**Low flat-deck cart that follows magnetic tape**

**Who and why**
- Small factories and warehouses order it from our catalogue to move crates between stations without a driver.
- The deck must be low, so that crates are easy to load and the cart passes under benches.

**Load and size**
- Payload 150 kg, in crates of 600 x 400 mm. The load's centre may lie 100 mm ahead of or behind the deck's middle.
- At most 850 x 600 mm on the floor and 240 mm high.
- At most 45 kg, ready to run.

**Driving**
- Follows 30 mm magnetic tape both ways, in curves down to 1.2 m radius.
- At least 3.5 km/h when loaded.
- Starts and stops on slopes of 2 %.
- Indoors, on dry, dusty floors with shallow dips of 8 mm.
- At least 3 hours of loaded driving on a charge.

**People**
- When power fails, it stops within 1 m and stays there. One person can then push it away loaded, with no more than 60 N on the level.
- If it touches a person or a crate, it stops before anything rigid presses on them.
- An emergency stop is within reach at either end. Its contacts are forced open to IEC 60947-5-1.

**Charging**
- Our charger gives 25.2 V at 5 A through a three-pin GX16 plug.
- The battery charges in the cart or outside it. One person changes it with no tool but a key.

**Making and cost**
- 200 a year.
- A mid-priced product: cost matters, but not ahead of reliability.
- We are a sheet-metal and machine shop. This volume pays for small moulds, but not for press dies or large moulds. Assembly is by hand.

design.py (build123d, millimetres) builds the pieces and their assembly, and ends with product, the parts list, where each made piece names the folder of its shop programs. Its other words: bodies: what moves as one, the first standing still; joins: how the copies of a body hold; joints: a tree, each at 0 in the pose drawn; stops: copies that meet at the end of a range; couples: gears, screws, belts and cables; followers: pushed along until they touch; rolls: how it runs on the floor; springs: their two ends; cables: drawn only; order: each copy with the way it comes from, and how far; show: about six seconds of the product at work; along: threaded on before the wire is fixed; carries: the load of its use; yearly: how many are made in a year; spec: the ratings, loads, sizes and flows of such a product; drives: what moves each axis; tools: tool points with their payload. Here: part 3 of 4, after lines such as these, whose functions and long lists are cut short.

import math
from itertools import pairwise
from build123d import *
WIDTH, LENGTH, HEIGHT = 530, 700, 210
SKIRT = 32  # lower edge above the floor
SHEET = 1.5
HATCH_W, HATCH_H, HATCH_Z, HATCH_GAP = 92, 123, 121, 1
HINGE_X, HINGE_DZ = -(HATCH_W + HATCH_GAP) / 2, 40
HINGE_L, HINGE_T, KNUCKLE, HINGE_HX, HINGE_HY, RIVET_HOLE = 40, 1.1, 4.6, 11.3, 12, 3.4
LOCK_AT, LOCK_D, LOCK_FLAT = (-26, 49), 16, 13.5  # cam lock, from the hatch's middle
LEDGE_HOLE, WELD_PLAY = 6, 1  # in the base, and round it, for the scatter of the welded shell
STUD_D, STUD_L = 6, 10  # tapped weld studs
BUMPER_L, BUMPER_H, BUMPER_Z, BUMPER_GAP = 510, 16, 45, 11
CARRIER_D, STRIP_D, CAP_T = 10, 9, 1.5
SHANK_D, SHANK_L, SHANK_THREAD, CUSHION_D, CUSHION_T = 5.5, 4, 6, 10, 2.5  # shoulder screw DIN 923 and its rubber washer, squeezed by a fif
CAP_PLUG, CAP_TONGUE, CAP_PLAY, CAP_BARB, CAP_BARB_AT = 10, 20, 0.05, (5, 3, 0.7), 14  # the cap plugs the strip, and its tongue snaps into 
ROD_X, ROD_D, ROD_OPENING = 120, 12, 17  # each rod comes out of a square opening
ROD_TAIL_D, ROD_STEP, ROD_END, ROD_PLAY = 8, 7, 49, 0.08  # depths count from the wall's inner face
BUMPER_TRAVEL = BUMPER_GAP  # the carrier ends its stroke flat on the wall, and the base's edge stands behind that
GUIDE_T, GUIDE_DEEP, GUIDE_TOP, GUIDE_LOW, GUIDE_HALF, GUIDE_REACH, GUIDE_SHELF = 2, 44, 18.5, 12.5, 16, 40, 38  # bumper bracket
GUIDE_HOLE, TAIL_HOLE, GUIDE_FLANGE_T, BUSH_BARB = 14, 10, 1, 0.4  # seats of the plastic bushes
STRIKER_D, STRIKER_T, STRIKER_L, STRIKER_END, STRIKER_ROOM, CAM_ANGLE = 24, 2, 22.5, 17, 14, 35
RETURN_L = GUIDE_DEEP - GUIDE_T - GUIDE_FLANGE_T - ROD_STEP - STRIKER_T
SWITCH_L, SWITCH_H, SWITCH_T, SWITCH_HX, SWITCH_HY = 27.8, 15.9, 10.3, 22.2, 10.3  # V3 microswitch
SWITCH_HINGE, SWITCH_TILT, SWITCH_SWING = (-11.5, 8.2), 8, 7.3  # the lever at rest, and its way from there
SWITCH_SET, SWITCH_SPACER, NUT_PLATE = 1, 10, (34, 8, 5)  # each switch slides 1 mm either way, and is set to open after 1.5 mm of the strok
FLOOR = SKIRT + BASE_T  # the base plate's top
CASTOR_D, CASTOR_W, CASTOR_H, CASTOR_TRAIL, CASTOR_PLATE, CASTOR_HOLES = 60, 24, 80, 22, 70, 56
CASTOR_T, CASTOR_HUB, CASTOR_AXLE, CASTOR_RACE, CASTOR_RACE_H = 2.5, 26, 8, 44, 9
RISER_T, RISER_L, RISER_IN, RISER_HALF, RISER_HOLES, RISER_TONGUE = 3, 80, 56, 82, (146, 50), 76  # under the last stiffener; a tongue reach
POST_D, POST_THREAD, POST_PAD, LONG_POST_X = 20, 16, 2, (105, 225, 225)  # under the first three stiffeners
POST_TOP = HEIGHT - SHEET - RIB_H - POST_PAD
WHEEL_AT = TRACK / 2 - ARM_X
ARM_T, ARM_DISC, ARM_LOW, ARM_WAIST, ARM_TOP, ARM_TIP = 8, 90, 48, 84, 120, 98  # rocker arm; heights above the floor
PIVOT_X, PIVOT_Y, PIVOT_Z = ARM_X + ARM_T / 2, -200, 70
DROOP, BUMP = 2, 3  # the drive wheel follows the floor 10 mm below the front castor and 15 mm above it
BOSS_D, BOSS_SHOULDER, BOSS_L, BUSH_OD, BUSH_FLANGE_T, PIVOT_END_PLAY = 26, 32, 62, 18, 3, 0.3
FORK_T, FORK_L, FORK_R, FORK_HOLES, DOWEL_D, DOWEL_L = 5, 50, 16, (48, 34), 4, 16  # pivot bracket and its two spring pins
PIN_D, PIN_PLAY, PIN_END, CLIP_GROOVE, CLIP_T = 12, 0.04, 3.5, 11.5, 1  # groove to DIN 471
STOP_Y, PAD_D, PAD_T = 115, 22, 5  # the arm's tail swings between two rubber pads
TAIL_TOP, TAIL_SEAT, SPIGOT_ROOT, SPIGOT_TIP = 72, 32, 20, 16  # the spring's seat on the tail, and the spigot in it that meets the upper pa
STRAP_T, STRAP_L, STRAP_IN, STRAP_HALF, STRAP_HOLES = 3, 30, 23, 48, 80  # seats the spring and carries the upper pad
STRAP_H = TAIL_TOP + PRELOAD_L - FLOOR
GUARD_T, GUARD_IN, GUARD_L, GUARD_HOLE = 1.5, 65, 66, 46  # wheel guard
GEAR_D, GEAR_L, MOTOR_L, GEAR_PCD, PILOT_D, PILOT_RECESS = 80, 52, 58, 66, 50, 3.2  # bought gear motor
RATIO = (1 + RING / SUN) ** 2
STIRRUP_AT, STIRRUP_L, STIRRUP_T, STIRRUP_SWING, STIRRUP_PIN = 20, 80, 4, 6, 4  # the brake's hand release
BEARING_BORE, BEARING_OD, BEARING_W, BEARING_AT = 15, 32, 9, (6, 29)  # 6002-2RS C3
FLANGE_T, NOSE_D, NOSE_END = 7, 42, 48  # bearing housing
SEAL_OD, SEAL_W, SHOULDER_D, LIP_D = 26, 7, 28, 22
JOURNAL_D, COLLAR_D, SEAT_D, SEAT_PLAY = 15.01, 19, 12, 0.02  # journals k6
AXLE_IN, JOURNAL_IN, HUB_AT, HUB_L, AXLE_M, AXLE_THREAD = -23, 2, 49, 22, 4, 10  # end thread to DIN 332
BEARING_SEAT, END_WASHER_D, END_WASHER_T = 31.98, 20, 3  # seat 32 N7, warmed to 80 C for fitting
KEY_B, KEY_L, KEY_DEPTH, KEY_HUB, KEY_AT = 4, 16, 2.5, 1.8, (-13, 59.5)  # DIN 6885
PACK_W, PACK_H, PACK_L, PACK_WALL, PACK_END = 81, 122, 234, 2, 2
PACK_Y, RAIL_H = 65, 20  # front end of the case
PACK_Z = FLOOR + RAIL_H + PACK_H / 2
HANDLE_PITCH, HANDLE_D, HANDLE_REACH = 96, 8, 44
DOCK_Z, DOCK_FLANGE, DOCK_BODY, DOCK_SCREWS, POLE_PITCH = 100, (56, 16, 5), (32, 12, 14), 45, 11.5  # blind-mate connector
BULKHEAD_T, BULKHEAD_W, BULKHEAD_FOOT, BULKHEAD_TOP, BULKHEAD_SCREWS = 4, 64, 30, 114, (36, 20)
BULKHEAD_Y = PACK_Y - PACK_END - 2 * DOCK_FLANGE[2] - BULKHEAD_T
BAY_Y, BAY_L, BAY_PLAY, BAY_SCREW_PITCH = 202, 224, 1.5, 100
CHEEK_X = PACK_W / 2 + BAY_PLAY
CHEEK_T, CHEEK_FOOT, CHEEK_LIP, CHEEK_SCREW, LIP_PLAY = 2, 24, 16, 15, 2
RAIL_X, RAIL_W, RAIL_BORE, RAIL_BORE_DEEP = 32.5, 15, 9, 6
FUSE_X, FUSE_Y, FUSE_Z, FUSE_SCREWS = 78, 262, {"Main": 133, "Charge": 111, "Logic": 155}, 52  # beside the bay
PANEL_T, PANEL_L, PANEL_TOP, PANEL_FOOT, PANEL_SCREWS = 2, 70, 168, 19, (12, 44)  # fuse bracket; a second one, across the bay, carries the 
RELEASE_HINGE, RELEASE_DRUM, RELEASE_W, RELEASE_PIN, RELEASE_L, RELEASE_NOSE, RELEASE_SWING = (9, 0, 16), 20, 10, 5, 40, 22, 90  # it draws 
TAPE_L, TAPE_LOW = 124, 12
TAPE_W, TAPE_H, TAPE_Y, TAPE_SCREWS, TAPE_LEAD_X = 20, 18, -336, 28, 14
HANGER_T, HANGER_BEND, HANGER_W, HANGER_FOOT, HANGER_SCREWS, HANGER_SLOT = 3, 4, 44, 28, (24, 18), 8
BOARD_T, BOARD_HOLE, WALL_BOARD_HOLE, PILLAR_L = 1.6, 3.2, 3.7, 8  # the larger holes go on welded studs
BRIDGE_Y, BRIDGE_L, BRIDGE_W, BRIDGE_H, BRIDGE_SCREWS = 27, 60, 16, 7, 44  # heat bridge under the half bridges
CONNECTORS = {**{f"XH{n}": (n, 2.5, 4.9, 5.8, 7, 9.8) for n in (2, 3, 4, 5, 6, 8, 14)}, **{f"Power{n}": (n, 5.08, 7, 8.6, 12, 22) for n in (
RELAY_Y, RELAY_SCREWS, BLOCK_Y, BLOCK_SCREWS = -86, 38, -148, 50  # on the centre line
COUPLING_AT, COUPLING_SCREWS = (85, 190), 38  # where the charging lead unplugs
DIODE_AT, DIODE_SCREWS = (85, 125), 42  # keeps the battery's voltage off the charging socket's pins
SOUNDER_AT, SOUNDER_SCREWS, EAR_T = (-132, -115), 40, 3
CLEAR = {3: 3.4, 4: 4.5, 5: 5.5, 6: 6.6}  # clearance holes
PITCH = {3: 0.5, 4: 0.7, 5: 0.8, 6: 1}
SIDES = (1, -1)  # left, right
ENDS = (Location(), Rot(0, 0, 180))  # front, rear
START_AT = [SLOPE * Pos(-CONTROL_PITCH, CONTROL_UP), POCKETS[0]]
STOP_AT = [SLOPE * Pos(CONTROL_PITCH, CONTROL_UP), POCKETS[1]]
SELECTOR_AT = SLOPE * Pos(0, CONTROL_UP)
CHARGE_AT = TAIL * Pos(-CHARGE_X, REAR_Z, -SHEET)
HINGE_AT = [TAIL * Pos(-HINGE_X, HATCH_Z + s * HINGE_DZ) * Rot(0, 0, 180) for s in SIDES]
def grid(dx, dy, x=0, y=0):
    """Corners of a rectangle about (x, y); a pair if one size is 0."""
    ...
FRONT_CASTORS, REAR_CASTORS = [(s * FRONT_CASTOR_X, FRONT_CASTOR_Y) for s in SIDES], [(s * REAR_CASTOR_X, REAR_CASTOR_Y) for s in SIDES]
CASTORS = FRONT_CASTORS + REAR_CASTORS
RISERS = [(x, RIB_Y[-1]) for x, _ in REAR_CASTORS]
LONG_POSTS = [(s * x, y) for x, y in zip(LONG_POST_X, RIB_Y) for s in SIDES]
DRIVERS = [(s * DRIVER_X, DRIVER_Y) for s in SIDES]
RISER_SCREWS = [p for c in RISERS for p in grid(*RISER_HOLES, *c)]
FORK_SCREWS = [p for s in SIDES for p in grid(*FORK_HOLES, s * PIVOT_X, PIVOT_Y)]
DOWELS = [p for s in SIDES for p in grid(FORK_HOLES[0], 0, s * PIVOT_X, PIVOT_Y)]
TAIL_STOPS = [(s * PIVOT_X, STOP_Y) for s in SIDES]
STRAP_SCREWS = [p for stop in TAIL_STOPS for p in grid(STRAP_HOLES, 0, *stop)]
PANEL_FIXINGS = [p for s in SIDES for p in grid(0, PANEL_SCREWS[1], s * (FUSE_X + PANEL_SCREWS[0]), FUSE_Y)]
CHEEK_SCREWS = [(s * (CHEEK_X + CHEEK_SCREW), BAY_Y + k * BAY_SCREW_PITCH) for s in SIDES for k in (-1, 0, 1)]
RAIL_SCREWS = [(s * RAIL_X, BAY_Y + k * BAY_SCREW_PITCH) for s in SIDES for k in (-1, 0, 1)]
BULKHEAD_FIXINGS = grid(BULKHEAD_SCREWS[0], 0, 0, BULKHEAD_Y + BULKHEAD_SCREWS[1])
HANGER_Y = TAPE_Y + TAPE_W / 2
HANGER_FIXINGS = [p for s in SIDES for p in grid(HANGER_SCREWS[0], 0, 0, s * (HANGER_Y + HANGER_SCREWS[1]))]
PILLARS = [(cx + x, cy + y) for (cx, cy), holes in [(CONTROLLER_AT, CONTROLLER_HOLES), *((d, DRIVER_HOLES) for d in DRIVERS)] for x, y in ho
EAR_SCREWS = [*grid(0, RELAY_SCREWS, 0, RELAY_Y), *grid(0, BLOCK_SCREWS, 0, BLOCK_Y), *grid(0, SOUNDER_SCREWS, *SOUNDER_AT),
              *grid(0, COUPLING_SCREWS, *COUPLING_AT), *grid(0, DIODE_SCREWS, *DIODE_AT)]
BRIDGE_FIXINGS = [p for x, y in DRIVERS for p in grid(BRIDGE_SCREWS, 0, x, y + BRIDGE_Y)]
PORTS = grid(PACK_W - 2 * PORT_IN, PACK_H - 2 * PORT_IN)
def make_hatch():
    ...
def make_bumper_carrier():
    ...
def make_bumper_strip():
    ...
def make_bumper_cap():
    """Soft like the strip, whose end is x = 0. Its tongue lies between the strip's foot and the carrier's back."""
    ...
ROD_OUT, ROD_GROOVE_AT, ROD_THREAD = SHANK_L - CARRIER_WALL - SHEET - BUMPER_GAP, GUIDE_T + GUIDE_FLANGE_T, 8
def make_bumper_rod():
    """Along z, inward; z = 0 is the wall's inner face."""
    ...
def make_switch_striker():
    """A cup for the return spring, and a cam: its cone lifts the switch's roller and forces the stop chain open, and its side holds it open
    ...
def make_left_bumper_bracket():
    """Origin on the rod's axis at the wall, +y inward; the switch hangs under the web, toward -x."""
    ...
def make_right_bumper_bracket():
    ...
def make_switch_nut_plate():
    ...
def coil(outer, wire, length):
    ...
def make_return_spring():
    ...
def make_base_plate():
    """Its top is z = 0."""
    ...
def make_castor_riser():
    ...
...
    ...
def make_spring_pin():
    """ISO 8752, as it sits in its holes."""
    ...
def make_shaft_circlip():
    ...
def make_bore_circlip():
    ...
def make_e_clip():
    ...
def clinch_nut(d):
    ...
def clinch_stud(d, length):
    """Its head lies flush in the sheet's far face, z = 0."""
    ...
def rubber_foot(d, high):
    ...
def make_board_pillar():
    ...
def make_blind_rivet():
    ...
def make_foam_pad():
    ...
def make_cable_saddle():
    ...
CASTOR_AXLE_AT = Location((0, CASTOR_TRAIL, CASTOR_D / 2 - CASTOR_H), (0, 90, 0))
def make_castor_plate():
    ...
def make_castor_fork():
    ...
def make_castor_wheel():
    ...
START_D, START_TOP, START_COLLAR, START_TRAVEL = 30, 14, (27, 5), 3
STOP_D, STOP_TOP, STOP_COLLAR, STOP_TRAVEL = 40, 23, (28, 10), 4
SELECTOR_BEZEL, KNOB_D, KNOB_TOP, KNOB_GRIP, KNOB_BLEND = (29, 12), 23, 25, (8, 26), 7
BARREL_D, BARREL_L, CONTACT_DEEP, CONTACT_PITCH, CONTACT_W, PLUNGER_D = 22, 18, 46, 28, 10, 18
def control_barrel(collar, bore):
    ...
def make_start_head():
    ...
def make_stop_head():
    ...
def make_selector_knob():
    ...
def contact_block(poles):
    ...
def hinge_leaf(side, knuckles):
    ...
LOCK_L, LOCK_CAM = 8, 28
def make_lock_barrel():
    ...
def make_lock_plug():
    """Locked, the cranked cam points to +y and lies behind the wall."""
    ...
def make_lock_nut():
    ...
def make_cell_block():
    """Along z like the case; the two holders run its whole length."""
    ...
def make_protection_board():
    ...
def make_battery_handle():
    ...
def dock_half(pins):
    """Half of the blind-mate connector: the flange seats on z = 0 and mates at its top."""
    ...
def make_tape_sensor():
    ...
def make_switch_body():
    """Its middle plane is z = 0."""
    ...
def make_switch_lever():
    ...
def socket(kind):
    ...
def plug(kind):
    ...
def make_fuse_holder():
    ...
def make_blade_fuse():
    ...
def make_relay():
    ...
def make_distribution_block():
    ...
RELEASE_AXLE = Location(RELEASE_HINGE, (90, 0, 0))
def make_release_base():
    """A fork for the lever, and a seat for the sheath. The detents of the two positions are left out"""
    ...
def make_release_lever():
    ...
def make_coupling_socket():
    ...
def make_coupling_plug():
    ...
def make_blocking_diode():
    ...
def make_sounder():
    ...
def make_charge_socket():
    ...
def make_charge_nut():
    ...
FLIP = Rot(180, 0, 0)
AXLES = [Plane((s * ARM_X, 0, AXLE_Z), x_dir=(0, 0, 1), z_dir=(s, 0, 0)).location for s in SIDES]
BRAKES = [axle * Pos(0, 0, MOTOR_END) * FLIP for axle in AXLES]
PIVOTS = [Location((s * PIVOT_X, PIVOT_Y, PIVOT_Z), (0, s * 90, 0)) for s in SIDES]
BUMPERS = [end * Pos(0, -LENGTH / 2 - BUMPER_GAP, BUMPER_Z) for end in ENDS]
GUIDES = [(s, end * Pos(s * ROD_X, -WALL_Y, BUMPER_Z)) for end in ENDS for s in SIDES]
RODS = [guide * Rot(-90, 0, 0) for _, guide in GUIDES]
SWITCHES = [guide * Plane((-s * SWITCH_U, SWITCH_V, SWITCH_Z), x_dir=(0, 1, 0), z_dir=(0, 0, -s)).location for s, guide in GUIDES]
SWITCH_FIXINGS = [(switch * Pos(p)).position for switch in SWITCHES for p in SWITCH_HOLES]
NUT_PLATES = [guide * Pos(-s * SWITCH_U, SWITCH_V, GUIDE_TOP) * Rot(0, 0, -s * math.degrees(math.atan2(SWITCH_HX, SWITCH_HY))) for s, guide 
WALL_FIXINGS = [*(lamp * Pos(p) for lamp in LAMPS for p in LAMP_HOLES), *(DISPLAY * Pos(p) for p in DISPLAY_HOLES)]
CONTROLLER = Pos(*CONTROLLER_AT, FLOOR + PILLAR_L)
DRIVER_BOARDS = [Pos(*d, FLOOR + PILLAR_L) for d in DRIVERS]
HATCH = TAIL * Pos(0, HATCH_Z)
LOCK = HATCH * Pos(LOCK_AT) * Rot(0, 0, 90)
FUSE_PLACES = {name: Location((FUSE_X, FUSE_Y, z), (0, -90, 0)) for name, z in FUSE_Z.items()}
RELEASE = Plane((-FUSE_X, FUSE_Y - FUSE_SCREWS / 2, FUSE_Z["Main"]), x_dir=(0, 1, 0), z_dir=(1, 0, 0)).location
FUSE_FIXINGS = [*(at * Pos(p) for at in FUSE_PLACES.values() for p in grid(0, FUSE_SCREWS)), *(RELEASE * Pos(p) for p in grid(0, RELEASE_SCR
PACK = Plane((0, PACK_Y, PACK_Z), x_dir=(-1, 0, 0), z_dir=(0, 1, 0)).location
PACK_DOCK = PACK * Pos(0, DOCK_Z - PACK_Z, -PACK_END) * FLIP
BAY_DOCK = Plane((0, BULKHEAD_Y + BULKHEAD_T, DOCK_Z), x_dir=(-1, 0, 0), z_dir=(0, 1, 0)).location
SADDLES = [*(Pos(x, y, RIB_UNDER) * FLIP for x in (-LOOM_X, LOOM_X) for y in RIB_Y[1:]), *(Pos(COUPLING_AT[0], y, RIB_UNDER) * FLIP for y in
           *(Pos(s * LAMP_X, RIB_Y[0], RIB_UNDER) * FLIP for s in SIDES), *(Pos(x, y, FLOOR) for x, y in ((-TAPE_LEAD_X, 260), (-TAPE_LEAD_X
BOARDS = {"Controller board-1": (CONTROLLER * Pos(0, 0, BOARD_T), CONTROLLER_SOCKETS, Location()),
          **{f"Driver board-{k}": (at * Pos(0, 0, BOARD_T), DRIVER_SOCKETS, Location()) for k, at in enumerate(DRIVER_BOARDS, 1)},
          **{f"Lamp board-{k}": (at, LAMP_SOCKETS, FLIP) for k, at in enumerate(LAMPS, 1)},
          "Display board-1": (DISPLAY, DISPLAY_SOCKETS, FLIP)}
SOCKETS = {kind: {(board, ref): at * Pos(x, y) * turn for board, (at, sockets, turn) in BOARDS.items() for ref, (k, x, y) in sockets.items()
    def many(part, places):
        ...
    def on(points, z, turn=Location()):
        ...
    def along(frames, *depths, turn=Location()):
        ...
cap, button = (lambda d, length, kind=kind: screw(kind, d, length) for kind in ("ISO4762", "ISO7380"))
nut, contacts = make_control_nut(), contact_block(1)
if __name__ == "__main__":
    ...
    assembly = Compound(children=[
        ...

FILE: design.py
        *many(button(3, 6), along(WALL_FIXINGS, 0, turn=FLIP) + on(PILLARS, FLOOR + PILLAR_L + BOARD_T)),  # Board screw
        *many(control_barrel(START_COLLAR, PLUNGER_D), START_AT),  # Start barrel
        *many(make_start_head(), START_AT),  # Start button
        *many(nut, START_AT),  # Start nut
        *many(contacts, START_AT),  # Start contacts
        *many(control_barrel(STOP_COLLAR, PLUNGER_D), STOP_AT),  # Stop barrel
        *many(make_stop_head(), STOP_AT),  # Stop button
        *many(nut, STOP_AT),  # Stop nut
        *many(contact_block(2), STOP_AT),  # Stop contacts
        SELECTOR_AT * control_barrel(SELECTOR_BEZEL, KNOB_D),  # Selector bezel-1
        SELECTOR_AT * make_selector_knob(),  # Selector knob-1
        SELECTOR_AT * nut,  # Selector nut-1
        SELECTOR_AT * contacts,  # Selector contacts-1
        CHARGE_AT * make_charge_socket(),  # Charging socket-1
        CHARGE_AT * make_charge_nut(),  # Charging socket nut-1
        HATCH * make_hatch(),  # Hatch-1
        *many(hinge_leaf(-1, (-1, 1)), HINGE_AT),  # Hinge fixed leaf
        *many(hinge_leaf(1, (0,)), HINGE_AT),  # Hinge moving leaf
        *many(make_blind_rivet(), [at * Pos(s * HINGE_HX, y, HINGE_T) for s in SIDES for at in HINGE_AT for y in (-HINGE_HY, HINGE_HY)]),  # Hinge rivet
        LOCK * make_lock_barrel(),  # Lock barrel-1
        LOCK * make_lock_plug(),  # Lock cam-1
        LOCK * make_lock_nut(),  # Lock nut-1
        *many(make_foam_pad(), [HATCH * Pos(0, PACK_Z - HATCH_Z, -SHEET), PACK * Pos(0, 0, PACK_L)]),  # Foam pad
        *many(make_left_bumper_bracket(), [guide for s, guide in GUIDES if s > 0]),  # Left bumper bracket
        *many(make_right_bumper_bracket(), [guide for s, guide in GUIDES if s < 0]),  # Right bumper bracket
        *many(clip_bush(ROD_D, GUIDE_HOLE, 4.3, 20), along(RODS, GUIDE_T, turn=Rot(0, 0, -90))),  # Rod bush
        *many(clip_bush(ROD_TAIL_D, TAIL_HOLE, 5.5, 15), along(RODS, GUIDE_DEEP - GUIDE_T, turn=Rot(0, 0, 90) * FLIP)),  # Tail bush
        *many(make_bumper_rod(), RODS),  # Bumper rod
        *many(make_e_clip(), along(RODS, ROD_GROOVE_AT, turn=Rot(0, 0, 180))),  # Rod clip
        *many(make_switch_striker(), along(RODS, ROD_STEP)),  # Switch striker
        *many(make_return_spring(), along(RODS, ROD_STEP + STRIKER_T)),  # Return spring
        *many(make_switch_body(), SWITCHES),  # Bumper switch
        *many(make_switch_lever(), SWITCHES),  # Switch lever
        *many(coil(6, (6 - 3.2) / 2, SWITCH_SPACER), [Pos(p + (0, 0, SWITCH_T / 2)) for p in SWITCH_FIXINGS]),  # Switch spacer
        *many(make_switch_nut_plate(), NUT_PLATES),  # Switch nut plate
        *many(cap(3, 30), [Pos(p - (0, 0, SWITCH_T / 2)) * FLIP for p in SWITCH_FIXINGS]),  # Switch screw
        *many(make_bumper_carrier(), BUMPERS),  # Bumper carrier
        *many(make_bumper_strip(), BUMPERS),  # Bumper strip
        *many(make_bumper_cap(), [at * Rot(0, a, 0) * Pos(BUMPER_L / 2 - CAP_T, 0, 0) for at in BUMPERS for a in (0, 180)]),  # Bumper cap
        *many(coil(CUSHION_D, (CUSHION_D - SHANK_D) / 2, CUSHION_T), along(RODS, ROD_OUT, turn=FLIP)),  # Carrier cushion
        *many(make_shoulder_screw(), along(RODS, ROD_OUT, turn=FLIP)),  # Carrier screw
        Pos(0, 0, FLOOR) * make_base_plate(),  # Base plate-1
        *many(make_castor_riser(), on(RISERS, FLOOR)),  # Castor riser

        *many(clinch_nut(6), on([p for c in REAR_CASTORS for p in grid(CASTOR_HOLES, CASTOR_HOLES, *c)], CASTOR_H + RISER_T)),  # Castor nut
        *many(button(6, 10), on([p for c in CASTORS for p in grid(CASTOR_HOLES, CASTOR_HOLES, *c)], CASTOR_H - CASTOR_T, FLIP)),  # Castor screw
        *many(make_castor_plate(), on(CASTORS, CASTOR_H)),  # Castor plate
        *many(make_castor_fork(), on(CASTORS, CASTOR_H)),  # Castor fork
        *many(make_castor_wheel(), on(CASTORS, CASTOR_H)),  # Castor wheel
        *many(make_short_post(), on(RISERS, CASTOR_H + RISER_T)),  # Short post
        *many(make_long_post(), on(LONG_POSTS, FLOOR)),  # Long post
        *many(rubber_foot(POST_D, POST_PAD), on(RISERS + LONG_POSTS, POST_TOP, FLIP)),  # Post pad
        *many(clinch_stud(6, 16), on(RISERS, CASTOR_H)),  # Post stud
        *many(button(6, 20), on(LONG_POSTS, SKIRT, FLIP)),  # Long post screw
        *many(button(5, 12), on(FORK_SCREWS, FLOOR + FORK_T) + on(BULKHEAD_FIXINGS, FLOOR + BULKHEAD_T)),  # Chassis screw
        *many(button(5, 10), on(CHEEK_SCREWS, FLOOR + CHEEK_T) + on(HANGER_FIXINGS, FLOOR + HANGER_T) + on(RISER_SCREWS, FLOOR + RISER_T)
              + on(STRAP_SCREWS, FLOOR + STRAP_T) + on(PANEL_FIXINGS, FLOOR + PANEL_T)),  # Bracket screw
        *many(make_pivot_bracket(), [Pos(s * PIVOT_X, PIVOT_Y, FLOOR) for s in SIDES]),  # Pivot bracket
        *many(make_spring_pin(), on(DOWELS, SKIRT + DOWEL_L)),  # Spring pin
        *many(make_pivot_pin(), PIVOTS),  # Pivot pin
        *many(make_shaft_circlip(), [at * turn * Pos(0, 0, PIN_GROOVE_AT) for at in PIVOTS for turn in (Location(), FLIP)]),  # Pin circlip
        *many(make_pivot_boss(), PIVOTS),  # Pivot boss
        *many(flanged_bush(PIN_D, BUSH_OD, 12, 24, BUSH_FLANGE_T), [at * turn * Pos(0, 0, BOSS_L / 2) for at in PIVOTS for turn in (Location(), FLIP)]),  # Pivot bush
        *many(make_rocker_arm(), [Pos(s * PIVOT_X, 0, 0) for s in SIDES]),  # Rocker arm
        *many(make_castor_seat(), [Pos(x, y, CASTOR_H) * end for (x, y), end in zip(FRONT_CASTORS, ENDS)]),  # Castor seat
        *many(make_stop_strap(), on(TAIL_STOPS, FLOOR)),  # Stop strap
        *many(make_bump_pad(), on(TAIL_STOPS, FLOOR) + on(TAIL_STOPS, FLOOR + STRAP_H - PAD_T)),  # Bump pad
        *many(make_rocker_spring(), on(TAIL_STOPS, TAIL_TOP)),  # Rocker spring
        *many(make_gear_housing(), AXLES),  # Gear housing
        *many(make_planet_carrier(), AXLES),  # Planet carrier
        *many(make_motor_case(), AXLES),  # Motor case
        *many(make_motor_stator(), AXLES),  # Motor stator
        *many(make_motor_rotor(), AXLES),  # Motor rotor
        *many(make_hall_board(), AXLES),  # Hall board
        *many(make_rotor_bearing(), along(AXLES, *ROTOR_BEARINGS_AT)),  # Rotor bearing
        *many(make_brake_body(), BRAKES),  # Brake body
        *many(make_brake_disc(), BRAKES),  # Brake disc
        *many(make_brake_lever(), BRAKES),  # Brake lever
        *many(make_bearing_housing(), AXLES),  # Bearing housing
        *many(make_wheel_guard(), along(AXLES, ARM_T + FLANGE_T)),  # Wheel guard
        *many(cap(5, 25), [at * Rot(0, 0, a) * Pos(GEAR_PCD / 2, 0, ARM_T + FLANGE_T + GUARD_T) for at in AXLES for a in range(45, 360, 90)]),  # Motor screw
        *many(make_bearing_inner(), along(AXLES, *BEARING_AT)),  # Bearing inner ring
        *many(make_bearing_outer(), along(AXLES, *BEARING_AT)),  # Bearing outer ring
        *many(make_bore_circlip(), along(AXLES, RING_AT)),  # Bearing circlip
        *many(make_shaft_seal(), along(AXLES, SEAL_AT + SEAL_W, turn=FLIP)),  # Axle seal
        *many(make_wheel_axle(), AXLES),  # Wheel axle
        *many(make_parallel_key(), [at * Pos(SEAT_D / 2 - KEY_DEPTH, 0, z) for at in AXLES for z in KEY_AT]),  # Axle key
        *many(make_wheel_hub(), AXLES),  # Wheel hub
        *many(make_tyre(), AXLES),  # Tyre
        *many(coil(END_WASHER_D, (END_WASHER_D - CLEAR[AXLE_M]) / 2, END_WASHER_T), along(AXLES, HUB_AT + HUB_L)),  # Wheel washer
        *many(cap(AXLE_M, 12), along(AXLES, HUB_AT + HUB_L + END_WASHER_T)),  # Wheel screw
        *many(make_sensor_hanger(), [end * Pos(0, HANGER_Y, FLOOR) for end in ENDS]),  # Sensor hanger
        *many(make_tape_sensor(), [end * Pos(0, TAPE_Y, TAPE_LOW) for end in ENDS]),  # Tape sensor
        *many(button(4, 10), [end * Location((x, HANGER_Y + HANGER_T, TAPE_LOW + TAPE_H / 2), (-90, 0, 0)) for end in ENDS for x, _ in grid(TAPE_SCREWS, 0)]
              + [PACK * Pos(x, y, PACK_L) * FLIP for x, y in grid(0, HANDLE_PITCH)] + on(EAR_SCREWS, FLOOR + EAR_T) + along(FUSE_FIXINGS, EAR_T)),  # Fitting screw
        *many(make_bay_cheek(), [Pos(0, BAY_Y, FLOOR) * end * Pos(CHEEK_X, 0, 0) for end in ENDS]),  # Bay cheek
        *many(make_bay_rail(), [Pos(s * RAIL_X, BAY_Y, FLOOR) for s in SIDES]),  # Bay rail
        *many(cap(5, 22), on(RAIL_SCREWS, FLOOR + RAIL_H - RAIL_BORE_DEEP)),  # Rail screw
        Pos(0, BULKHEAD_Y, FLOOR) * make_bay_bulkhead(),  # Bay bulkhead-1
        BAY_DOCK * dock_half(True),  # Bay connector-1
        PACK_DOCK * dock_half(False),  # Battery connector-1
        *many(button(3, 8), [BAY_DOCK * Pos(x, y, -BULKHEAD_T) * FLIP for x, y in grid(DOCK_SCREWS, 0)]),  # Bulkhead screw
        *many(button(3, 6), [PACK_DOCK * Pos(x, y, -PACK_END) * FLIP for x, y in grid(DOCK_SCREWS, 0)]),  # Connector screw
        PACK * make_battery_case(),  # Battery case-1
        PACK * Pos(0, 0, -PACK_END) * make_battery_front_plate(),  # Battery front plate-1
        PACK * Pos(0, 0, PACK_L) * make_battery_rear_plate(),  # Battery rear plate-1
        *many(button(3, 8), [PACK * Pos(x, y, z) * turn for z, turn in ((-PACK_END, FLIP), (PACK_L + PACK_END, Location())) for x, y in PORTS]),  # Case screw
        PACK * make_cell_block(),  # Cell block-1
        PACK * make_protection_board(),  # Protection board-1
        PACK * Pos(0, 0, PACK_L + PACK_END) * make_battery_handle(),  # Battery handle-1
        CONTROLLER * make_controller_board(),  # Controller board-1
        *many(make_driver_board(), DRIVER_BOARDS),  # Driver board
        *many(make_board_pillar(), on(PILLARS, FLOOR)),  # Board pillar
        *many(make_heat_bridge(), [Pos(x, y + BRIDGE_Y, FLOOR) for x, y in DRIVERS]),  # Heat bridge
        *many(make_gap_pad(), [Pos(x, y + BRIDGE_Y, FLOOR + BRIDGE_H) for x, y in DRIVERS]),  # Gap pad
        *many(button(4, 14), on(BRIDGE_FIXINGS, SKIRT, FLIP)),  # Bridge screw
        *many(make_fuse_bracket(), [Pos(0, FUSE_Y, FLOOR) * end * Pos(FUSE_X, 0, 0) for end in ENDS]),  # Fuse bracket
        *many(clinch_nut(4), along(FUSE_FIXINGS, -PANEL_T, turn=FLIP)),  # Fuse nut
        *many(make_fuse_holder(), FUSE_PLACES.values()),  # Fuse holder
        FUSE_PLACES["Main"] * make_blade_fuse(),  # Main fuse-1
        FUSE_PLACES["Charge"] * make_blade_fuse(),  # Charge fuse-1
        FUSE_PLACES["Logic"] * make_blade_fuse(),  # Logic fuse-1
        RELEASE * make_release_base(),  # Release base-1
        RELEASE * make_release_lever(),  # Release lever-1
        Pos(*DIODE_AT, FLOOR) * make_blocking_diode(),  # Blocking diode-1
        Pos(*COUPLING_AT, FLOOR) * make_coupling_socket(),  # Coupling socket-1
        Pos(*COUPLING_AT, FLOOR) * make_coupling_plug(),  # Coupling plug-1
        Pos(0, RELAY_Y, FLOOR) * make_relay(),  # Power relay-1
        Pos(0, BLOCK_Y, FLOOR) * make_distribution_block(),  # Distribution block-1
        Pos(*SOUNDER_AT, FLOOR) * make_sounder(),  # Sounder-1
        *many(make_cable_saddle(), SADDLES),  # Cable saddle
        *many(socket("XH2"), SOCKETS["XH2"].values()),  # XH2 socket
        *many(plug("XH2"), SOCKETS["XH2"].values()),  # XH2 plug
        *many(socket("XH3"), SOCKETS["XH3"].values()),  # XH3 socket
        *many(plug("XH3"), SOCKETS["XH3"].values()),  # XH3 plug
        *many(socket("XH4"), SOCKETS["XH4"].values()),  # XH4 socket
        *many(plug("XH4"), SOCKETS["XH4"].values()),  # XH4 plug
        *many(socket("XH5"), SOCKETS["XH5"].values()),  # XH5 socket
        *many(plug("XH5"), SOCKETS["XH5"].values()),  # XH5 plug
        *many(socket("XH6"), SOCKETS["XH6"].values()),  # XH6 socket
        *many(plug("XH6"), SOCKETS["XH6"].values()),  # XH6 plug
        *many(socket("XH8"), SOCKETS["XH8"].values()),  # XH8 socket
        *many(plug("XH8"), SOCKETS["XH8"].values()),  # XH8 plug
        *many(socket("XH14"), SOCKETS["XH14"].values()),  # XH14 socket
        *many(plug("XH14"), SOCKETS["XH14"].values()),  # XH14 plug
        *many(socket("Power2"), SOCKETS["Power2"].values()),  # Power2 socket
        *many(plug("Power2"), SOCKETS["Power2"].values()),  # Power2 plug
        *many(socket("Power3"), SOCKETS["Power3"].values()),  # Power3 socket
        *many(plug("Power3"), SOCKETS["Power3"].values()),  # Power3 plug
    ])


# ---------------------------------------------------------------- Product

GREY, DARK, WHITE, ZINC = "#4b4d55 paint", "black plastic", "white plastic", "zinc steel"
STEEL, ALUMINIUM, SOFT_ALUMINIUM, EXTRUSION, ACETAL = "steel DC01", "aluminium 6061-T6", "aluminium 5052-H32", "aluminium 6063-T6", "acetal (POM)"
HANDS = (("left", 1), ("right", 2))
ALONG_X, ALONG_Y, ABOVE, BELOW = (1, 0, 0), (0, 1, 0), (0, 0, 1), (0, 0, -1)


def xyz(place):
    """A location or a vector as a list."""
    return [round(v, 3) for v in (place.position if isinstance(place, Location) else Vector(place))]


def way(frame, x=0, y=0, z=0):
    """A direction of that frame, in the product's."""
    return xyz((frame * Pos(x, y, z)).position - frame.position)


def of(name, *numbers):
    return [f"{name}-{k}" for k in numbers]


def span(name, first, last=None):
    """Copies 1 to first, or first to last."""
    return of(name, *(range(first, last + 1) if last else range(1, first + 1)))


def made(**pieces):
    return {folder.replace("_", " ").capitalize(): {"folder": folder, "material": material, "finish": finish} for folder, (material, finish) in pieces.items()}


def bought(name, material, finish, grams, *threads):
    return {"bought": name, "material": material, "finish": finish, "grams": grams, **({"threads": list(threads)} if threads else {})}


def thread(d, start, end, male=False, pitch=None):
    return {"male": male, "d": d, "pitch": pitch or PITCH[d], "from": xyz(start), "to": xyz(end)}


def control(name, sold_as, body, head, finishes):
    """A 22 mm panel control: its body, the head that moves, the ring nut and the contacts."""
    return {f"{name} {body}": bought(sold_as, "PA6", finishes[0], 13, thread(BARREL_D, (0, 0, -SHEET), (0, 0, 4 - BARREL_L), True, 1.5)),
            f"{name} {head}": bought(sold_as, "PA6", finishes[1], 9),
            f"{name} nut": bought(sold_as, "PA6", "grey plastic", 3, thread(BARREL_D, (0, 0, -SHEET), (0, 0, -SHEET - 5), False, 1.5)),
            f"{name} contacts": bought(sold_as, "PA6", "grey plastic", 18)}


GEAR_MOTOR = "brushless planetary gear motor 80 mm, 24 V 200 W 3000 rpm, two stages 16 to 1, hollow output 12, Hall sensors, spring-applied brake 0.5 N m 7 W with hand release"
CASTOR = "swivel castor, top plate 70 x 70, 60 x 24 polyurethane, 125 kg"
MICROSWITCH = "V3 microswitch with a 20 mm roller lever, changeover, positive opening to IEC 60947-5-1 annex K, 5 A 250 V"
CABLE_LEVER = "Bowden cable lever, two latched positions, 17 mm pull, with ears"
BUTT_HINGE = "butt hinge 40 x 40 x 1.1, steel, 2 screws a leaf, 4 kg a pair"
CAM_LOCK = "cam lock 16 x 8, cranked cam 28, keyed alike"
GX16 = "GX16 charging socket, 3 pins, 125 V, 7 A"
DOCK_THREADS = [thread(3, (x, 0, 0), (x, 0, DOCK_FLANGE[2])) for x, _ in grid(DOCK_SCREWS, 0)]
GEAR_THREADS = [thread(5, (Rot(0, 0, a) * Pos(GEAR_PCD / 2, 0)).position, (Rot(0, 0, a) * Pos(GEAR_PCD / 2, 0, -11)).position) for a in range(45, 360, 90)]

PIECES = {
    **made(deck_shell=(STEEL, GREY), side_panel=(STEEL, GREY), deck_stiffener=(STEEL, GREY), ledge=(STEEL, GREY), button_pocket=(STEEL, GREY), hatch=(STEEL, GREY),
           light_lens=("acrylic", WHITE), display_window=("acrylic", "#1c1c1e plastic"),
           left_bumper_bracket=(STEEL, GREY), right_bumper_bracket=(STEEL, GREY), bumper_rod=("stainless steel 303", "stainless steel"),
           switch_striker=(ACETAL, WHITE), return_spring=("spring steel", ZINC), bumper_carrier=(ALUMINIUM, GREY),
           bumper_strip=("rubber EPDM", "#ff8c1e rubber"), bumper_cap=("rubber EPDM", "#4b4d55 rubber"), switch_nut_plate=("mild steel S235", ZINC),
           base_plate=(ALUMINIUM, "aluminium"), castor_riser=("mild steel S235", ZINC), short_post=(ALUMINIUM, "aluminium"), long_post=(ALUMINIUM, "aluminium"),
           pivot_bracket=("mild steel S235", ZINC), pivot_pin=("stainless steel 303", "stainless steel"), pivot_boss=("mild steel S235", ZINC),
           rocker_arm=("mild steel S235", ZINC), castor_seat=("mild steel S235", ZINC), stop_strap=("mild steel S235", ZINC),
           bump_pad=("rubber NBR", "black rubber"), rocker_spring=("spring steel", ZINC), wheel_guard=(SOFT_ALUMINIUM, "aluminium"), fuse_bracket=(STEEL, ZINC),
           bearing_housing=(ALUMINIUM, "aluminium"), wheel_axle=("alloy steel 42CrMo4", "blackened steel"), wheel_hub=(ALUMINIUM, "aluminium"), tyre=("TPU", "black rubber"),
           sensor_hanger=(SOFT_ALUMINIUM, "aluminium"), bay_cheek=(SOFT_ALUMINIUM, "aluminium"), bay_rail=(ACETAL, WHITE), bay_bulkhead=("mild steel S235", ZINC),
           battery_case=(EXTRUSION, "aluminium"), battery_front_plate=(SOFT_ALUMINIUM, "aluminium"), battery_rear_plate=(SOFT_ALUMINIUM, "aluminium"),
           controller_board=("FR4", "green"), driver_board=("FR4", "green"), lamp_board=("FR4", "green"), display_board=("FR4", "green"),
           heat_bridge=(ALUMINIUM, "aluminium"), gap_pad=("silicone", "grey rubber")),
    **{name: {"bought": size} for name, size in {
        "Ledge nut": "CLINCH M5", "Castor nut": "CLINCH M6", "Fuse nut": "CLINCH M4", "Shell screw": "ISO7380 M5x12", "Board screw": "ISO7380 M3x6", "Connector screw": "ISO7380 M3x6",
        "Case screw": "ISO7380 M3x8", "Bulkhead screw": "ISO7380 M3x8", "Fitting screw": "ISO7380 M4x10", "Bridge screw": "ISO7380 M4x14",
        "Bracket screw": "ISO7380 M5x10", "Chassis screw": "ISO7380 M5x12", "Castor screw": "ISO7380 M6x10", "Post stud": "STUD M6x16",
        "Long post screw": "ISO7380 M6x20", "Switch screw": "ISO4762 M3x30", "Wheel screw": "ISO4762 M4x12", "Motor screw": "ISO4762 M5x25",
        "Rail screw": "ISO4762 M5x22", "Rod clip": "DIN6799 9", "Post pad": "FOOT 20x2",
        "Bearing inner ring": "BEARING 6002", "Bearing outer ring": "BEARING 6002"}.items()},
    "Gear housing": bought(GEAR_MOTOR, "steel", "blackened steel", 780, *GEAR_THREADS),
    "Planet carrier": bought(GEAR_MOTOR, "steel", "steel", 420),
    "Motor case": bought(GEAR_MOTOR, "aluminium", "black paint", 310),
    "Motor stator": bought(GEAR_MOTOR, "electrical steel and copper", "copper", 850),
    "Motor rotor": bought(GEAR_MOTOR, "steel", "steel", 370),
    "Hall board": bought(GEAR_MOTOR, "FR4", "green plastic", 15),
    "Rotor bearing": bought(GEAR_MOTOR, "steel", "steel", 12),
    "Brake body": bought(GEAR_MOTOR, "steel", ZINC, 195), "Brake disc": bought(GEAR_MOTOR, "aluminium with linings", DARK, 13), "Brake lever": bought(GEAR_MOTOR, "steel", ZINC, 30),
    "Release base": bought(CABLE_LEVER, "PA6-GF30", DARK, 12), "Release lever": bought(CABLE_LEVER, "PA6-GF30", "red plastic", 7),
    "Castor plate": bought(CASTOR, ZINC, ZINC, 130), "Castor fork": bought(CASTOR, ZINC, ZINC, 150), "Castor wheel": bought(CASTOR, "polyurethane", "black rubber", 85),
    **control("Start", "industrial push button 22 mm, momentary, 30 mm green head, 1 NO, 24 V 2 A", "barrel", "button", ("chrome", "#0fb53f plastic")),
    **control("Stop", "emergency stop button 22 mm, 40 mm low head, twist release, 2 NC, 24 V 2 A", "barrel", "button", ("chrome", "#f0303a plastic")),
    **control("Selector", "panel selector switch 22 mm, 2 positions, maintained, 1 NO, 24 V 2 A", "bezel", "knob", ("chrome", DARK)),
    "Bumper switch": bought(MICROSWITCH, "pbt", DARK, 6.1), "Switch lever": bought(MICROSWITCH, "stainless steel 304", "stainless steel", 1),
    "Hinge fixed leaf": bought(BUTT_HINGE, ZINC, ZINC, 9.7), "Hinge moving leaf": bought(BUTT_HINGE, ZINC, ZINC, 7.6),
    "Hinge rivet": {**bought("blind rivet 3.2 x 6, dome, aluminium, grip 1.5 to 3.5", "aluminium", "aluminium", 0.3), "set": True},
    "Lock barrel": bought(CAM_LOCK, "zinc die-cast", "chrome", 7, thread(LOCK_D, (0, 0, 0), (0, 0, -LOCK_L), True, 1)),
    "Lock cam": bought(CAM_LOCK, "zinc die-cast, with a zinc steel cam", ZINC, 14),
    "Lock nut": bought(CAM_LOCK, ZINC, ZINC, 2.2, thread(LOCK_D, (0, 0, -SHEET), (0, 0, -SHEET - 2.5), False, 1)),
    "Charging socket": bought(GX16, "zinc die-cast", "nickel", 10, thread(16, (0, 0, 0), (0, 0, 11.5), True, 1)),
    "Charging socket nut": bought(GX16, "brass", "nickel", 2, thread(16, (0, 0, SHEET), (0, 0, SHEET + 2), False, 1)),
    "Weld stud": bought("tapped weld stud ISO 13918 IT, 6 x 10, M3, steel", "steel", "copper", 1.9, thread(3, (0, 0, STUD_L), (0, 0, STUD_L - 7.5))),
    "Board pillar": bought("brass standoff M3 x 8, male-female, 5.5 across flats", "brass", "brass", 1.78,
                           thread(3, (0, 0, 0), (0, 0, -6), True), thread(3, (0, 0, PILLAR_L), (0, 0, PILLAR_L - 6))),
    "Rod bush": bought("slit clip bush 12 x 14 for 2 mm sheet, flange 20, plastic", "plastic", "grey plastic", 0.5),
    "Tail bush": bought("slit clip bush 8 x 10 for 2 mm sheet, flange 15, plastic", "plastic", "grey plastic", 0.37),
    "Pivot bush": bought("flanged sintered bush 12 x 18 x 12, flange 24 x 3", "sintered bronze", "bronze", 15.1),
    "Spring pin": bought("slotted spring pin ISO 8752 4 x 16, heavy duty, 11.24 kN", "spring steel", "blackened steel", 0.9),
    "Pin circlip": bought("shaft circlip DIN 471 12 x 1, groove 11.5 x 1.1", "spring steel", "blackened steel", 0.5),
    "Bearing circlip": bought("bore circlip DIN 472 32 x 1.2, groove 33.7 x 1.3", "spring steel", "blackened steel", 2.3),
    "Axle seal": bought("rotary shaft seal 15 x 26 x 7, type A, nbr", "rubber NBR", "black rubber", 5.5),
    "Axle key": bought("parallel key 4 x 4 x 16, DIN 6885 form A", "steel C45", "steel", 1.9),
    "Wheel washer": bought("shaft end washer M4, 20 x 3", ZINC, ZINC, 7),
    "Carrier screw": bought("slotted shoulder screw DIN 923 M4 x 4", "stainless steel 304", "stainless steel", 2.3, thread(4, (0, 0, 0), (0, 0, -SHANK_THREAD), True)),
    "Carrier cushion": bought("rubber washer 5.5 x 10 x 2.5, EPDM 60 Shore A", "rubber EPDM", "black rubber", 0.2),
    "Switch spacer": bought("aluminium round spacer M3 x 10, plain, outside 6", "aluminium", "aluminium", 0.55),
    "Foam pad": bought("self-adhesive EPDM foam pad 30 x 40 x 5", "foam", "black rubber", 0.8),
    "Cable saddle": bought("self-adhesive cable saddle 20 x 20, nylon", "PA6", WHITE, 1),
    "Bay connector": bought("blind-mate battery connector, 3 poles of 40 A and 2 data pins, M3 brass inserts, pin half", "PBT-GF30", DARK, 18, *DOCK_THREADS),
    "Battery connector": bought("blind-mate battery connector, 3 poles of 40 A and 2 data pins, M3 brass inserts, socket half with contacts that float by 1 mm", "PBT-GF30", DARK, 18, *DOCK_THREADS),
    # The cells' nickel strips are left out
    "Cell block": bought("LiFePO4 battery block 7S4P of 26700 cells, 22.4 V 18.4 Ah, in holders, with thermistor", "steel cans in ABS holders", "blue plastic", 2750),
    "Protection board": bought("battery protection board (BMS) 7S LiFePO4, 22.4 V 40 A, with balancing, thermistor input, charge counter and RS485", "FR4", "green plastic", 60),
    "Battery handle": bought("bow handle 8 mm, 96 mm centres, 44 high, M4", "aluminium", "black paint", 22, *(thread(4, (x, y, 0), (x, y, 10)) for x, y in grid(0, HANDLE_PITCH))),
    "Tape sensor": bought("magnetic tape guide sensor, 8 Hall points, reads north and south, 24 V 50 mA, RS485", "potted aluminium", "black paint", 85,
                          *(thread(4, (x, TAPE_W / 2, TAPE_H / 2), (x, TAPE_W / 2 - 10, TAPE_H / 2)) for x, _ in grid(TAPE_SCREWS, 0))),
    "Infrared sensor": bought("infrared time-of-flight distance sensor for board mounting, 5 V 20 mA, range 2 m, analogue output 1.2 V a metre", "PC", "#101012 plastic", 3),
    "Aerial": bought("self-adhesive film aerial 2.4 GHz, 30 x 10, with U.FL lead", "polyimide", DARK, 1),
    "Fuse holder": bought("blade fuse holder, surface mounting, 32 V 40 A", "PA6", DARK, 14),
    **{f"{name} fuse": bought(f"blade fuse ATO {amps} A 32 V", "PA6", colour, 1.5)
       for name, amps, colour in (("Main", 30, "green plastic"), ("Charge", 7.5, "#7a4a22 plastic"), ("Logic", 3, "#7d3fb0 plastic"))},
    "Coupling socket": bought("keyed power socket with ears, 3 poles, 15 A", "PA6", DARK, 10), "Coupling plug": bought("keyed power plug, 3 poles, 15 A", "PA6", DARK, 3),
    "Blocking diode": bought("ideal diode module, 40 V 15 A, potted, with ears", "PA6", DARK, 14),
    "Power relay": bought("power relay, coil 24 V 1.6 W, 1 NO 40 A 30 V DC, with ears", "PBT", DARK, 38),
    "Distribution block": bought("distribution block, 2 poles of 4 ways, 40 A", "PA6", "grey plastic", 45),
    "Sounder": bought("piezo sounder 24 V 15 mA, with ears", "ABS", DARK, 8),
    **{f"{kind} {half}": bought(f"JST XH {half}, {ways} ways, 3 A" if kind.startswith("XH") else f"terminal block {half} MSTB 5.08, {ways} ways, 16 A", "PA6",
                                WHITE if kind.startswith("XH") else "green plastic", round(ways * pitch * top / 200, 1))
       for kind, (ways, pitch, _, _, _, top) in CONNECTORS.items() for half in ("socket", "plug")},
}

# ---- What moves
CONNECTOR_COPIES = {place: (f"{kind} socket-{k}", f"{kind} plug-{k}") for kind, places in SOCKETS.items() for k, place in enumerate(places, 1)}
BRACKETS = [f"{hand.capitalize()} bumper bracket-{k}" for k in (1, 2) for hand, _ in HANDS]
ARMS = span("Rocker arm", 2)
END_NAMES = ("front", "rear")
CORNERS = [f"{end} {hand}" for end in END_NAMES for hand, _ in HANDS]


def pair(name, k):
    """The two copies that belong to side or end k."""
    return of(name, 2 * k - 1, 2 * k)


def four(name, k):
    return span(name, 4 * k - 3, 4 * k)


BATTERY = ["Battery case-1", "Battery front plate-1", "Battery rear plate-1", "Cell block-1", "Protection board-1", "Battery connector-1", "Battery handle-1",
           *span("Case screw", 8), *span("Connector screw", 2), *pair("Fitting screw", 3), "Foam pad-2"]
HATCH_SHUT = -round(math.degrees(WELD_PLAY / (CHEEK_X + FLARE_OUT - HINGE_X)), 1)  # the foam holds it out against its lock; pushed in, it meets the cheek
BODIES = {"frame": ["Base plate-1"], "battery": BATTERY, "selector": ["Selector knob-1"], "lock": ["Lock cam-1"], "release": ["Release lever-1"],
          "hatch": ["Hatch-1", *span("Hinge moving leaf", 2), *span("Hinge rivet", 4), "Lock barrel-1", "Lock nut-1", "Foam pad-1"]}
JOINTS = [
    {"name": "selector", "type": "hinge", "on": "frame", "moves": "selector", "at": xyz(SELECTOR_AT), "axis": way(SELECTOR_AT, z=-1), "range": [0, 90], "holds_by": ["Selector knob-1", "Selector bezel-1"]},
    {"name": "hatch", "type": "hinge", "on": "frame", "moves": "hatch", "at": xyz(HINGE_AT[0] * Pos(0, 0, KNUCKLE / 2)), "axis": ABOVE, "range": [HATCH_SHUT, 175], "after": {"lock": 90}, "holds_by": "hand"},
    {"name": "lock", "type": "hinge", "on": "hatch", "moves": "lock", "at": xyz(LOCK), "axis": way(LOCK, z=1), "range": [0, 90], "holds_by": ["Lock cam-1", "Lock barrel-1"]},
    {"name": "battery", "type": "slide", "on": "frame", "moves": "battery", "at": xyz(PACK), "axis": ALONG_Y, "range": [0, 300], "comes_out": True, "after": {"lock": 90, "hatch": 120}},
    # The lever opens both brakes without power, and the loaded cart is pushed with 40 N. It then stands in the bay, so that no battery goes in until the brakes are on again
    {"name": "release", "type": "hinge", "on": "frame", "moves": "release", "at": xyz(RELEASE * RELEASE_AXLE), "axis": way(RELEASE, y=-1), "range": [0, RELEASE_SWING],
     "after": {"lock": 90, "hatch": 120, "battery": 300}, "holds_by": ["Release lever-1", "Release base-1"]},
]
STOPS = [{"joint": "hatch", "at": HATCH_SHUT, "between": ["Hatch-1", "Bay cheek-1"]}, {"joint": "battery", "at": 0, "between": ["Battery connector-1", "Bay connector-1"]}]
COUPLES, FOLLOWERS, SPRINGS, DRIVES = [], [], [], []

for (hand, k), axle, pivot, brake, tail in zip(HANDS, AXLES, PIVOTS, BRAKES, TAIL_STOPS):
    rocker, wheel, rotor, stirrup = f"{hand} rocker", f"{hand} wheel", f"{hand} rotor", f"{hand} brake lever"
    BODIES[rocker] = [*(f"{name}-{k}" for name in ("Rocker arm", "Pivot boss", "Castor seat", "Castor plate", "Gear housing", "Motor case", "Motor stator", "Hall board", "Brake body",
                                                   "Bearing housing", "Bearing circlip", "Axle seal", "Wheel guard")),
                      *pair("Pivot bush", k), *pair("Rotor bearing", k), *pair("Bearing outer ring", k), *four("Motor screw", k), *four("Castor screw", k)]
    BODIES[wheel] = [*(f"{name}-{k}" for name in ("Wheel axle", "Planet carrier", "Wheel hub", "Tyre", "Wheel washer", "Wheel screw")), *pair("Bearing inner ring", k), *pair("Axle key", k)]
    BODIES.update({rotor: [f"Motor rotor-{k}", f"Brake disc-{k}"], stirrup: [f"Brake lever-{k}"]})
    # The floor sets each rocker: one of its wheels goes down into a dip as the other rises
    JOINTS += [{"name": rocker, "type": "hinge", "on": "frame", "moves": rocker, "at": xyz(pivot), "axis": ALONG_X, "range": [-DROOP, BUMP]},
               {"name": wheel, "type": "hinge", "on": rocker, "moves": wheel, "at": xyz(axle * Pos(0, 0, WHEEL_AT)), "axis": ALONG_X},
               {"name": rotor, "type": "hinge", "on": rocker, "moves": rotor, "at": xyz(axle * Pos(0, 0, STACK_AT)), "axis": ALONG_X},
               {"name": stirrup, "type": "hinge", "on": rocker, "moves": stirrup, "at": xyz(brake * Pos(0, 0, STIRRUP_AT)), "axis": way(brake, y=-1), "range": [0, STIRRUP_SWING]}]
    SPRINGS += [{"copy": f"Rocker spring-{k}", "from": ["frame", [*tail, FLOOR + STRAP_H]], "to": [rocker, [*tail, TAIL_TOP]]}]
    STOPS += [{"joint": rocker, "at": -DROOP, "between": [ARMS[k - 1], f"Bump pad-{k}"]}, {"joint": rocker, "at": BUMP, "between": [ARMS[k - 1], f"Bump pad-{k + 2}"]}]
    COUPLES += [{"follows": rotor, "drive": wheel, "ratio": RATIO, "between": [f"Motor rotor-{k}", f"Planet carrier-{k}"], "unit": True},
                {"follows": stirrup, "drive": "release", "ratio": STIRRUP_SWING / RELEASE_SWING, "cable": True}]
    # 0.07 N m/A x 16 x 0.9 give 1 N m/A at the wheel; 3.6 km/h are 2440 rpm and 18 V at the motor. 190 kg ask 122 N, or 3.8 N m a wheel, for 0.3 m/s2 up a slope of 2%.
    # Loaded in the middle, each tyre carries 230 to 270 N and the two pull 300 N at a friction of 0.6; with the load 100 mm to the rear they pull 210 N, or hold about 185 N in a forward stop.
    # The brakes give 280 N: loaded in the middle, the cart stands on 10% and stops from 3.6 km/h in 0.35 m; with the load at the rear and 2% downhill it needs 0.65 m, and 0.8 m on dust.
    DRIVES += [{"joint": wheel, "by": [f"Motor stator-{k}", f"Motor rotor-{k}"], "rated": 5, "peak": 15, "speed": 917, "brake": True}]
for k, (corner, (x, y), carrier) in enumerate(zip(CORNERS, CASTORS, ("left rocker", "right rocker", "frame", "frame")), 1):
    swivel, wheel = f"{corner} swivel", f"{corner} castor"
    BODIES.update({swivel: [f"Castor fork-{k}"], wheel: [f"Castor wheel-{k}"]})
    JOINTS += [{"name": swivel, "type": "hinge", "on": carrier, "moves": swivel, "at": [x, y, CASTOR_H], "axis": ABOVE},
               {"name": wheel, "type": "hinge", "on": swivel, "moves": wheel, "at": xyz(Pos(x, y, CASTOR_H) * CASTOR_AXLE_AT), "axis": ALONG_X}]
for k, end in enumerate(END_NAMES, 1):
    bumper, start, stop = f"{end} bumper", f"{end} start", f"{end} stop"
    BODIES[bumper] = [f"Bumper carrier-{k}", f"Bumper strip-{k}", *(c for name in ("Bumper cap", "Bumper rod", "Carrier cushion", "Carrier screw", "Rod clip", "Switch striker") for c in pair(name, k))]
    BODIES.update({start: [f"Start button-{k}"], stop: [f"Stop button-{k}"]})
    # By the measured distance the cart slows from 1.5 m, creeps at 0.2 km/h from 0.4 m and waits at 0.2 m, with its latch held, until the way is clear.
    # The bumper is for what the sensors miss while it creeps or docks: from 0.2 km/h it stops the cart in 4 mm, and in 7 mm at a corner, downhill and on dust.
    JOINTS += [{"name": bumper, "type": "slide", "on": "frame", "moves": bumper, "at": xyz(BUMPERS[k - 1]), "axis": way(BUMPERS[k - 1], y=1), "range": [0, BUMPER_TRAVEL]},
               {"name": start, "type": "slide", "on": "frame", "moves": start, "at": xyz(START_AT[k - 1]), "axis": way(START_AT[k - 1], z=-1), "range": [0, START_TRAVEL]},
               {"name": stop, "type": "slide", "on": "frame", "moves": stop, "at": xyz(STOP_AT[k - 1]), "axis": way(STOP_AT[k - 1], z=-1), "range": [0, STOP_TRAVEL]}]
    STOPS += [{"joint": bumper, "at": 0, "between": [f"Rod clip-{2 * k}", f"Rod bush-{2 * k}"]},
              {"joint": bumper, "at": BUMPER_TRAVEL, "between": [f"Bumper carrier-{k}", "Deck shell-1"]}]
for k, (rod, switch) in enumerate(zip(RODS, SWITCHES), 1):
    lever, seat = f"bumper lever {k}", ROD_STEP + STRIKER_T
    BODIES[lever] = [f"Switch lever-{k}"]
    JOINTS += [{"name": lever, "type": "hinge", "on": "frame", "moves": lever, "at": xyz(switch * Pos(SWITCH_HINGE)), "axis": way(switch, z=1), "range": [-SWITCH_SWING, 0]}]
    FOLLOWERS += [{"joint": lever, "between": [f"Switch lever-{k}", f"Switch striker-{k}"], "toward": 1}]
    SPRINGS += [{"copy": f"Return spring-{k}", "from": ["frame", xyz(rod * Pos(0, 0, seat + RETURN_L))], "to": [f"{END_NAMES[(k - 1) // 2]} bumper", xyz(rod * Pos(0, 0, seat))]}]


# ---- Joins
def joined(how, firsts, seconds):
    """Each of the first copies with its share of the second."""
    return [[a, seconds[k * len(seconds) // len(firsts)], how] for k, a in enumerate(firsts)]


# Every screw in metal is set with medium threadlocker, which no join names
# The ledges are welded in a jig that sets them from the stiffeners, so that these stand on the posts.
SHELL, FUSES = ["Deck shell-1"], [f"{name} fuse-1" for name in FUSE_Z]
JOINS = [
    *joined("weld", [*span("Side panel", 2), *span("Deck stiffener", 4), *span("Button pocket", 2), *BRACKETS, *span("Weld stud", 10)], SHELL),
    *([rib, panel, "weld"] for rib in span("Deck stiffener", 4) for panel in span("Side panel", 2)),
    *joined("weld", span("Ledge", 2), span("Side panel", 2)), *joined("weld", span("Pivot boss", 2), ARMS), *joined("weld", span("Castor seat", 2), ARMS),
    *joined("press", span("Ledge nut", 8), span("Ledge", 2)), *joined("press", span("Castor nut", 8), span("Castor riser", 2)),
    *joined("press", span("Post stud", 2), span("Castor riser", 2)), *joined("press", span("Fuse nut", 8), of("Fuse bracket", 1, 1, 1, 2)),
    *joined("press", span("Spring pin", 4), span("Pivot bracket", 2)), *joined("press", span("Spring pin", 4), ["Base plate-1"]),
    *joined("snap", span("Rod bush", 4), BRACKETS), *joined("snap", span("Tail bush", 4), BRACKETS), *joined("press", span("Pivot bush", 4), span("Pivot boss", 2)),
    *joined("press", span("Bearing inner ring", 4), span("Wheel axle", 2)), *joined("press", span("Bearing outer ring", 4), span("Bearing housing", 2)),
    *joined("press", span("Axle seal", 2), span("Bearing housing", 2)), *joined("overmould", span("Tyre", 2), span("Wheel hub", 2)),
    *joined("snap", span("Pin circlip", 4), span("Pivot pin", 2)), *joined("snap", span("Bearing circlip", 2), span("Bearing housing", 2)),
    *joined("snap", span("Rod clip", 4), span("Bumper rod", 4)),
    *joined("glue", [*span("Light lens", 4), "Display window-1"], SHELL), *joined("glue", ["Aerial-1"], ["Display window-1"]), *joined("glue", span("Foam pad", 2), ["Hatch-1", "Battery rear plate-1"]),
    *joined("snap", span("Bumper cap", 4), span("Bumper carrier", 2)), *joined("glue", span("Bumper cap", 4), span("Bumper strip", 2)),
    *joined("glue", span("Post pad", 8), span("Short post", 2) + span("Long post", 6)),
    *joined("glue", span("Bump pad", 4), of("Base plate", 1, 1) + span("Stop strap", 2)), *joined("glue", span("Gap pad", 2), span("Heat bridge", 2)),
    *joined("glue", span("Cable saddle", 10), of("Deck stiffener", 2, 3, 4, 2, 3, 4, 3, 4, 1, 1)), *joined("glue", span("Cable saddle", 11, 15), ["Base plate-1"]),
    *joined("glue", ["Protection board-1"], ["Cell block-1"]), *joined("solder", span("Infrared sensor", 8), span("Lamp board", 4)),
    *joined("press", FUSES, span("Fuse holder", 3)), ["Coupling plug-1", "Coupling socket-1", "press"], ["Selector contacts-1", "Selector bezel-1", "press"],
    *(join for (board, _), (header, housing) in CONNECTOR_COPIES.items() for join in ([header, board, "solder"], [housing, header, "press"])),
]


# ---- Order of assembly
def put(copies, direction=None, travel=30):
    copies = [copies] if isinstance(copies, str) else copies
    return {"put": copies, "from": xyz(direction), "travel": travel} if direction else {"put": copies}


def put_inside(copies, direction, travel):
    """Brought up into the open shell, then moved against its wall."""
    return {"put": [copies] if isinstance(copies, str) else copies, "path": [xyz(Vector(direction) * travel), [0, 0, -HEIGHT]]}


def group(name, *steps):
    return {"group": name, "steps": list(steps)}


def board_steps(board, *more):
    """A board is built aside with its sockets and plugs."""
    at, _, turn = BOARDS[board]
    halves = zip(*(copies for (name, _), copies in CONNECTOR_COPIES.items() if name == board))
    return group(board, put(board), *more, *(put(list(half), way(at * turn, z=1), 25) for half in halves))


def castor_steps(k):
    return [put([f"Castor {part}-{k}" for part in ("plate", "fork", "wheel")], BELOW, 60), put(four("Castor screw", k), BELOW, 80)]


def drive_steps(hand, k):
    out, inward = way(AXLES[k - 1], z=1), way(AXLES[k - 1], z=-1)
    motor = [*(f"{name}-{k}" for name in ("Gear housing", "Planet carrier", "Motor case", "Motor stator", "Motor rotor", "Hall board", "Brake body", "Brake disc", "Brake lever")), *pair("Rotor bearing", k)]
    bearings = [put([f"Bearing inner ring-{n}", f"Bearing outer ring-{n}"], side, 60) for n, side in ((2 * k - 1, inward), (2 * k, out))]
    return [group(f"{hand} axle", put(f"Wheel axle-{k}"), *bearings),
            group(f"{hand} spindle", put(f"Bearing housing-{k}"), put(f"@{hand} axle", inward, 90), put(f"Bearing circlip-{k}", inward, 40), put(f"Axle seal-{k}", out, 40), put(pair("Axle key", k), ABOVE, 10)),
            group(f"{hand} drive wheel", put(f"Wheel hub-{k}"), put(f"Tyre-{k}", out, 50)),
            group(f"{hand} drive", put(ARMS[k - 1]), put(f"Pivot boss-{k}", inward, 70), put(f"Castor seat-{k}", BELOW), put(f"Pivot bush-{2 * k - 1}", out, 20), put(f"Pivot bush-{2 * k}", inward, 20),
                  put(f"@{hand} spindle", out, 40), put(f"Wheel guard-{k}", out, 70), put(motor, inward, 40), put(four("Motor screw", k), out, 70), put(f"@{hand} drive wheel", out, 50),
                  put(f"Wheel washer-{k}", out, 20), put(f"Wheel screw-{k}", out, 30), *castor_steps(k)),
            group(f"{hand} strap", put(f"Stop strap-{k}"), put(f"Bump pad-{k + 2}", BELOW, 90)),
            put(f"@{hand} drive", ABOVE, 140), put(f"Pivot pin-{k}", out, 100), put(f"Pin circlip-{2 * k - 1}", out, 10), put(f"Pin circlip-{2 * k}", inward, 10),
            put(f"Rocker spring-{k}", ABOVE, 40), put(f"@{hand} strap", ABOVE, 90)]


def riser_steps(k):
    return [group(f"riser {k}", put(f"Castor riser-{k}"), put(four("Castor nut", k), ABOVE, 10), put(f"Post stud-{k}", BELOW, 60), put(f"Short post-{k}", ABOVE), *castor_steps(k + 2)),
            put(f"@riser {k}", ABOVE, 60)]


def control_steps(name, body, head, k, at):
    return [put([f"{name} {body}-{k}", f"{name} {head}-{k}"], way(at, z=1), 40), put_inside(f"{name} nut-{k}", way(at, z=-1), 50), put_inside(f"{name} contacts-{k}", way(at, z=-1), 40)]


def end_steps(k):
    """Lamps, buttons and bumper of one end of the shell."""
    inward, out = way(ENDS[k - 1], y=1), way(ENDS[k - 1], y=-1)
    corners = (2 * k - 1, 2 * k)
    return [*(group(f"striker {n}", put(f"Switch striker-{n}"), put(f"Return spring-{n}", inward)) for n in corners),
            *(board_steps(f"Lamp board-{n}", put(pair("Infrared sensor", n), out, 10)) for n in corners),
            put_inside(pair("Light lens", k), inward, 50), *(put_inside(f"@Lamp board-{n}", inward, 55) for n in corners), put(four("Board screw", k), inward, 45),
            *control_steps("Start", "barrel", "button", k, START_AT[k - 1]), *control_steps("Stop", "barrel", "button", k, STOP_AT[k - 1]),
            put(pair("Rod bush", k), inward, 10), put(pair("Tail bush", k), out, 10), *(put(f"@striker {n}", BELOW, 40) for n in corners),
            put(pair("Bumper rod", k), out, 50), put(pair("Rod clip", k), BELOW), put(pair("Switch nut plate", k), inward, 50), put(four("Switch spacer", k), BELOW),
            *(put([f"Bumper switch-{n}", f"Switch lever-{n}"], BELOW) for n in corners), put(four("Switch screw", k), BELOW),
            put(pair("Carrier cushion", k), out, 10), put(f"Bumper carrier-{k}", out), put(pair("Carrier screw", k), out),
            put(f"Bumper strip-{k}", ALONG_X, BUMPER_L + 10), *(put(f"Bumper cap-{n}", way(ENDS[k - 1], x=s), CAP_TONGUE + 5) for n, s in zip(corners, SIDES))]


FORWARD, REARWARD = (0, -1, 0), ALONG_Y
ORDER = [
    put("Base plate-1"), put(span("Pivot bracket", 2), ABOVE), put(span("Spring pin", 4), ABOVE, 60), put(span("Chassis screw", 8), ABOVE, 60), put(span("Bump pad", 2), ABOVE),
    *(step for hand, k in HANDS for step in drive_steps(hand, k) + riser_steps(k)), put(span("Bracket screw", 11, 22), ABOVE, 90),
    put(span("Long post", 6), ABOVE), put(span("Long post screw", 6), BELOW), put(span("Post pad", 8), ABOVE, 10),
    *(group(f"tape sensor {k}", put(f"Sensor hanger-{k}"), put(f"Tape sensor-{k}", way(end, y=-1)), put(pair("Fitting screw", k), way(end, y=1))) for k, end in enumerate(ENDS, 1)),
    put("@tape sensor 1", FORWARD), put("@tape sensor 2", REARWARD), put(span("Bracket screw", 7, 10), ABOVE),
    group("bulkhead", put("Bay bulkhead-1"), put("Bay connector-1", REARWARD), put(span("Bulkhead screw", 2), FORWARD, 20)),
    put("@bulkhead", ABOVE), put(span("Chassis screw", 9, 10), ABOVE, 40), put(span("Bay rail", 2), ABOVE), put(span("Rail screw", 6), ABOVE),
    put(span("Cable saddle", 11, 15), ABOVE), put(span("Bay cheek", 2), ABOVE), put(span("Bracket screw", 6), ABOVE),
    put(span("Board pillar", 14), ABOVE, 15), put(span("Heat bridge", 2), ABOVE), put(span("Bridge screw", 4), BELOW), put(span("Gap pad", 2), ABOVE),
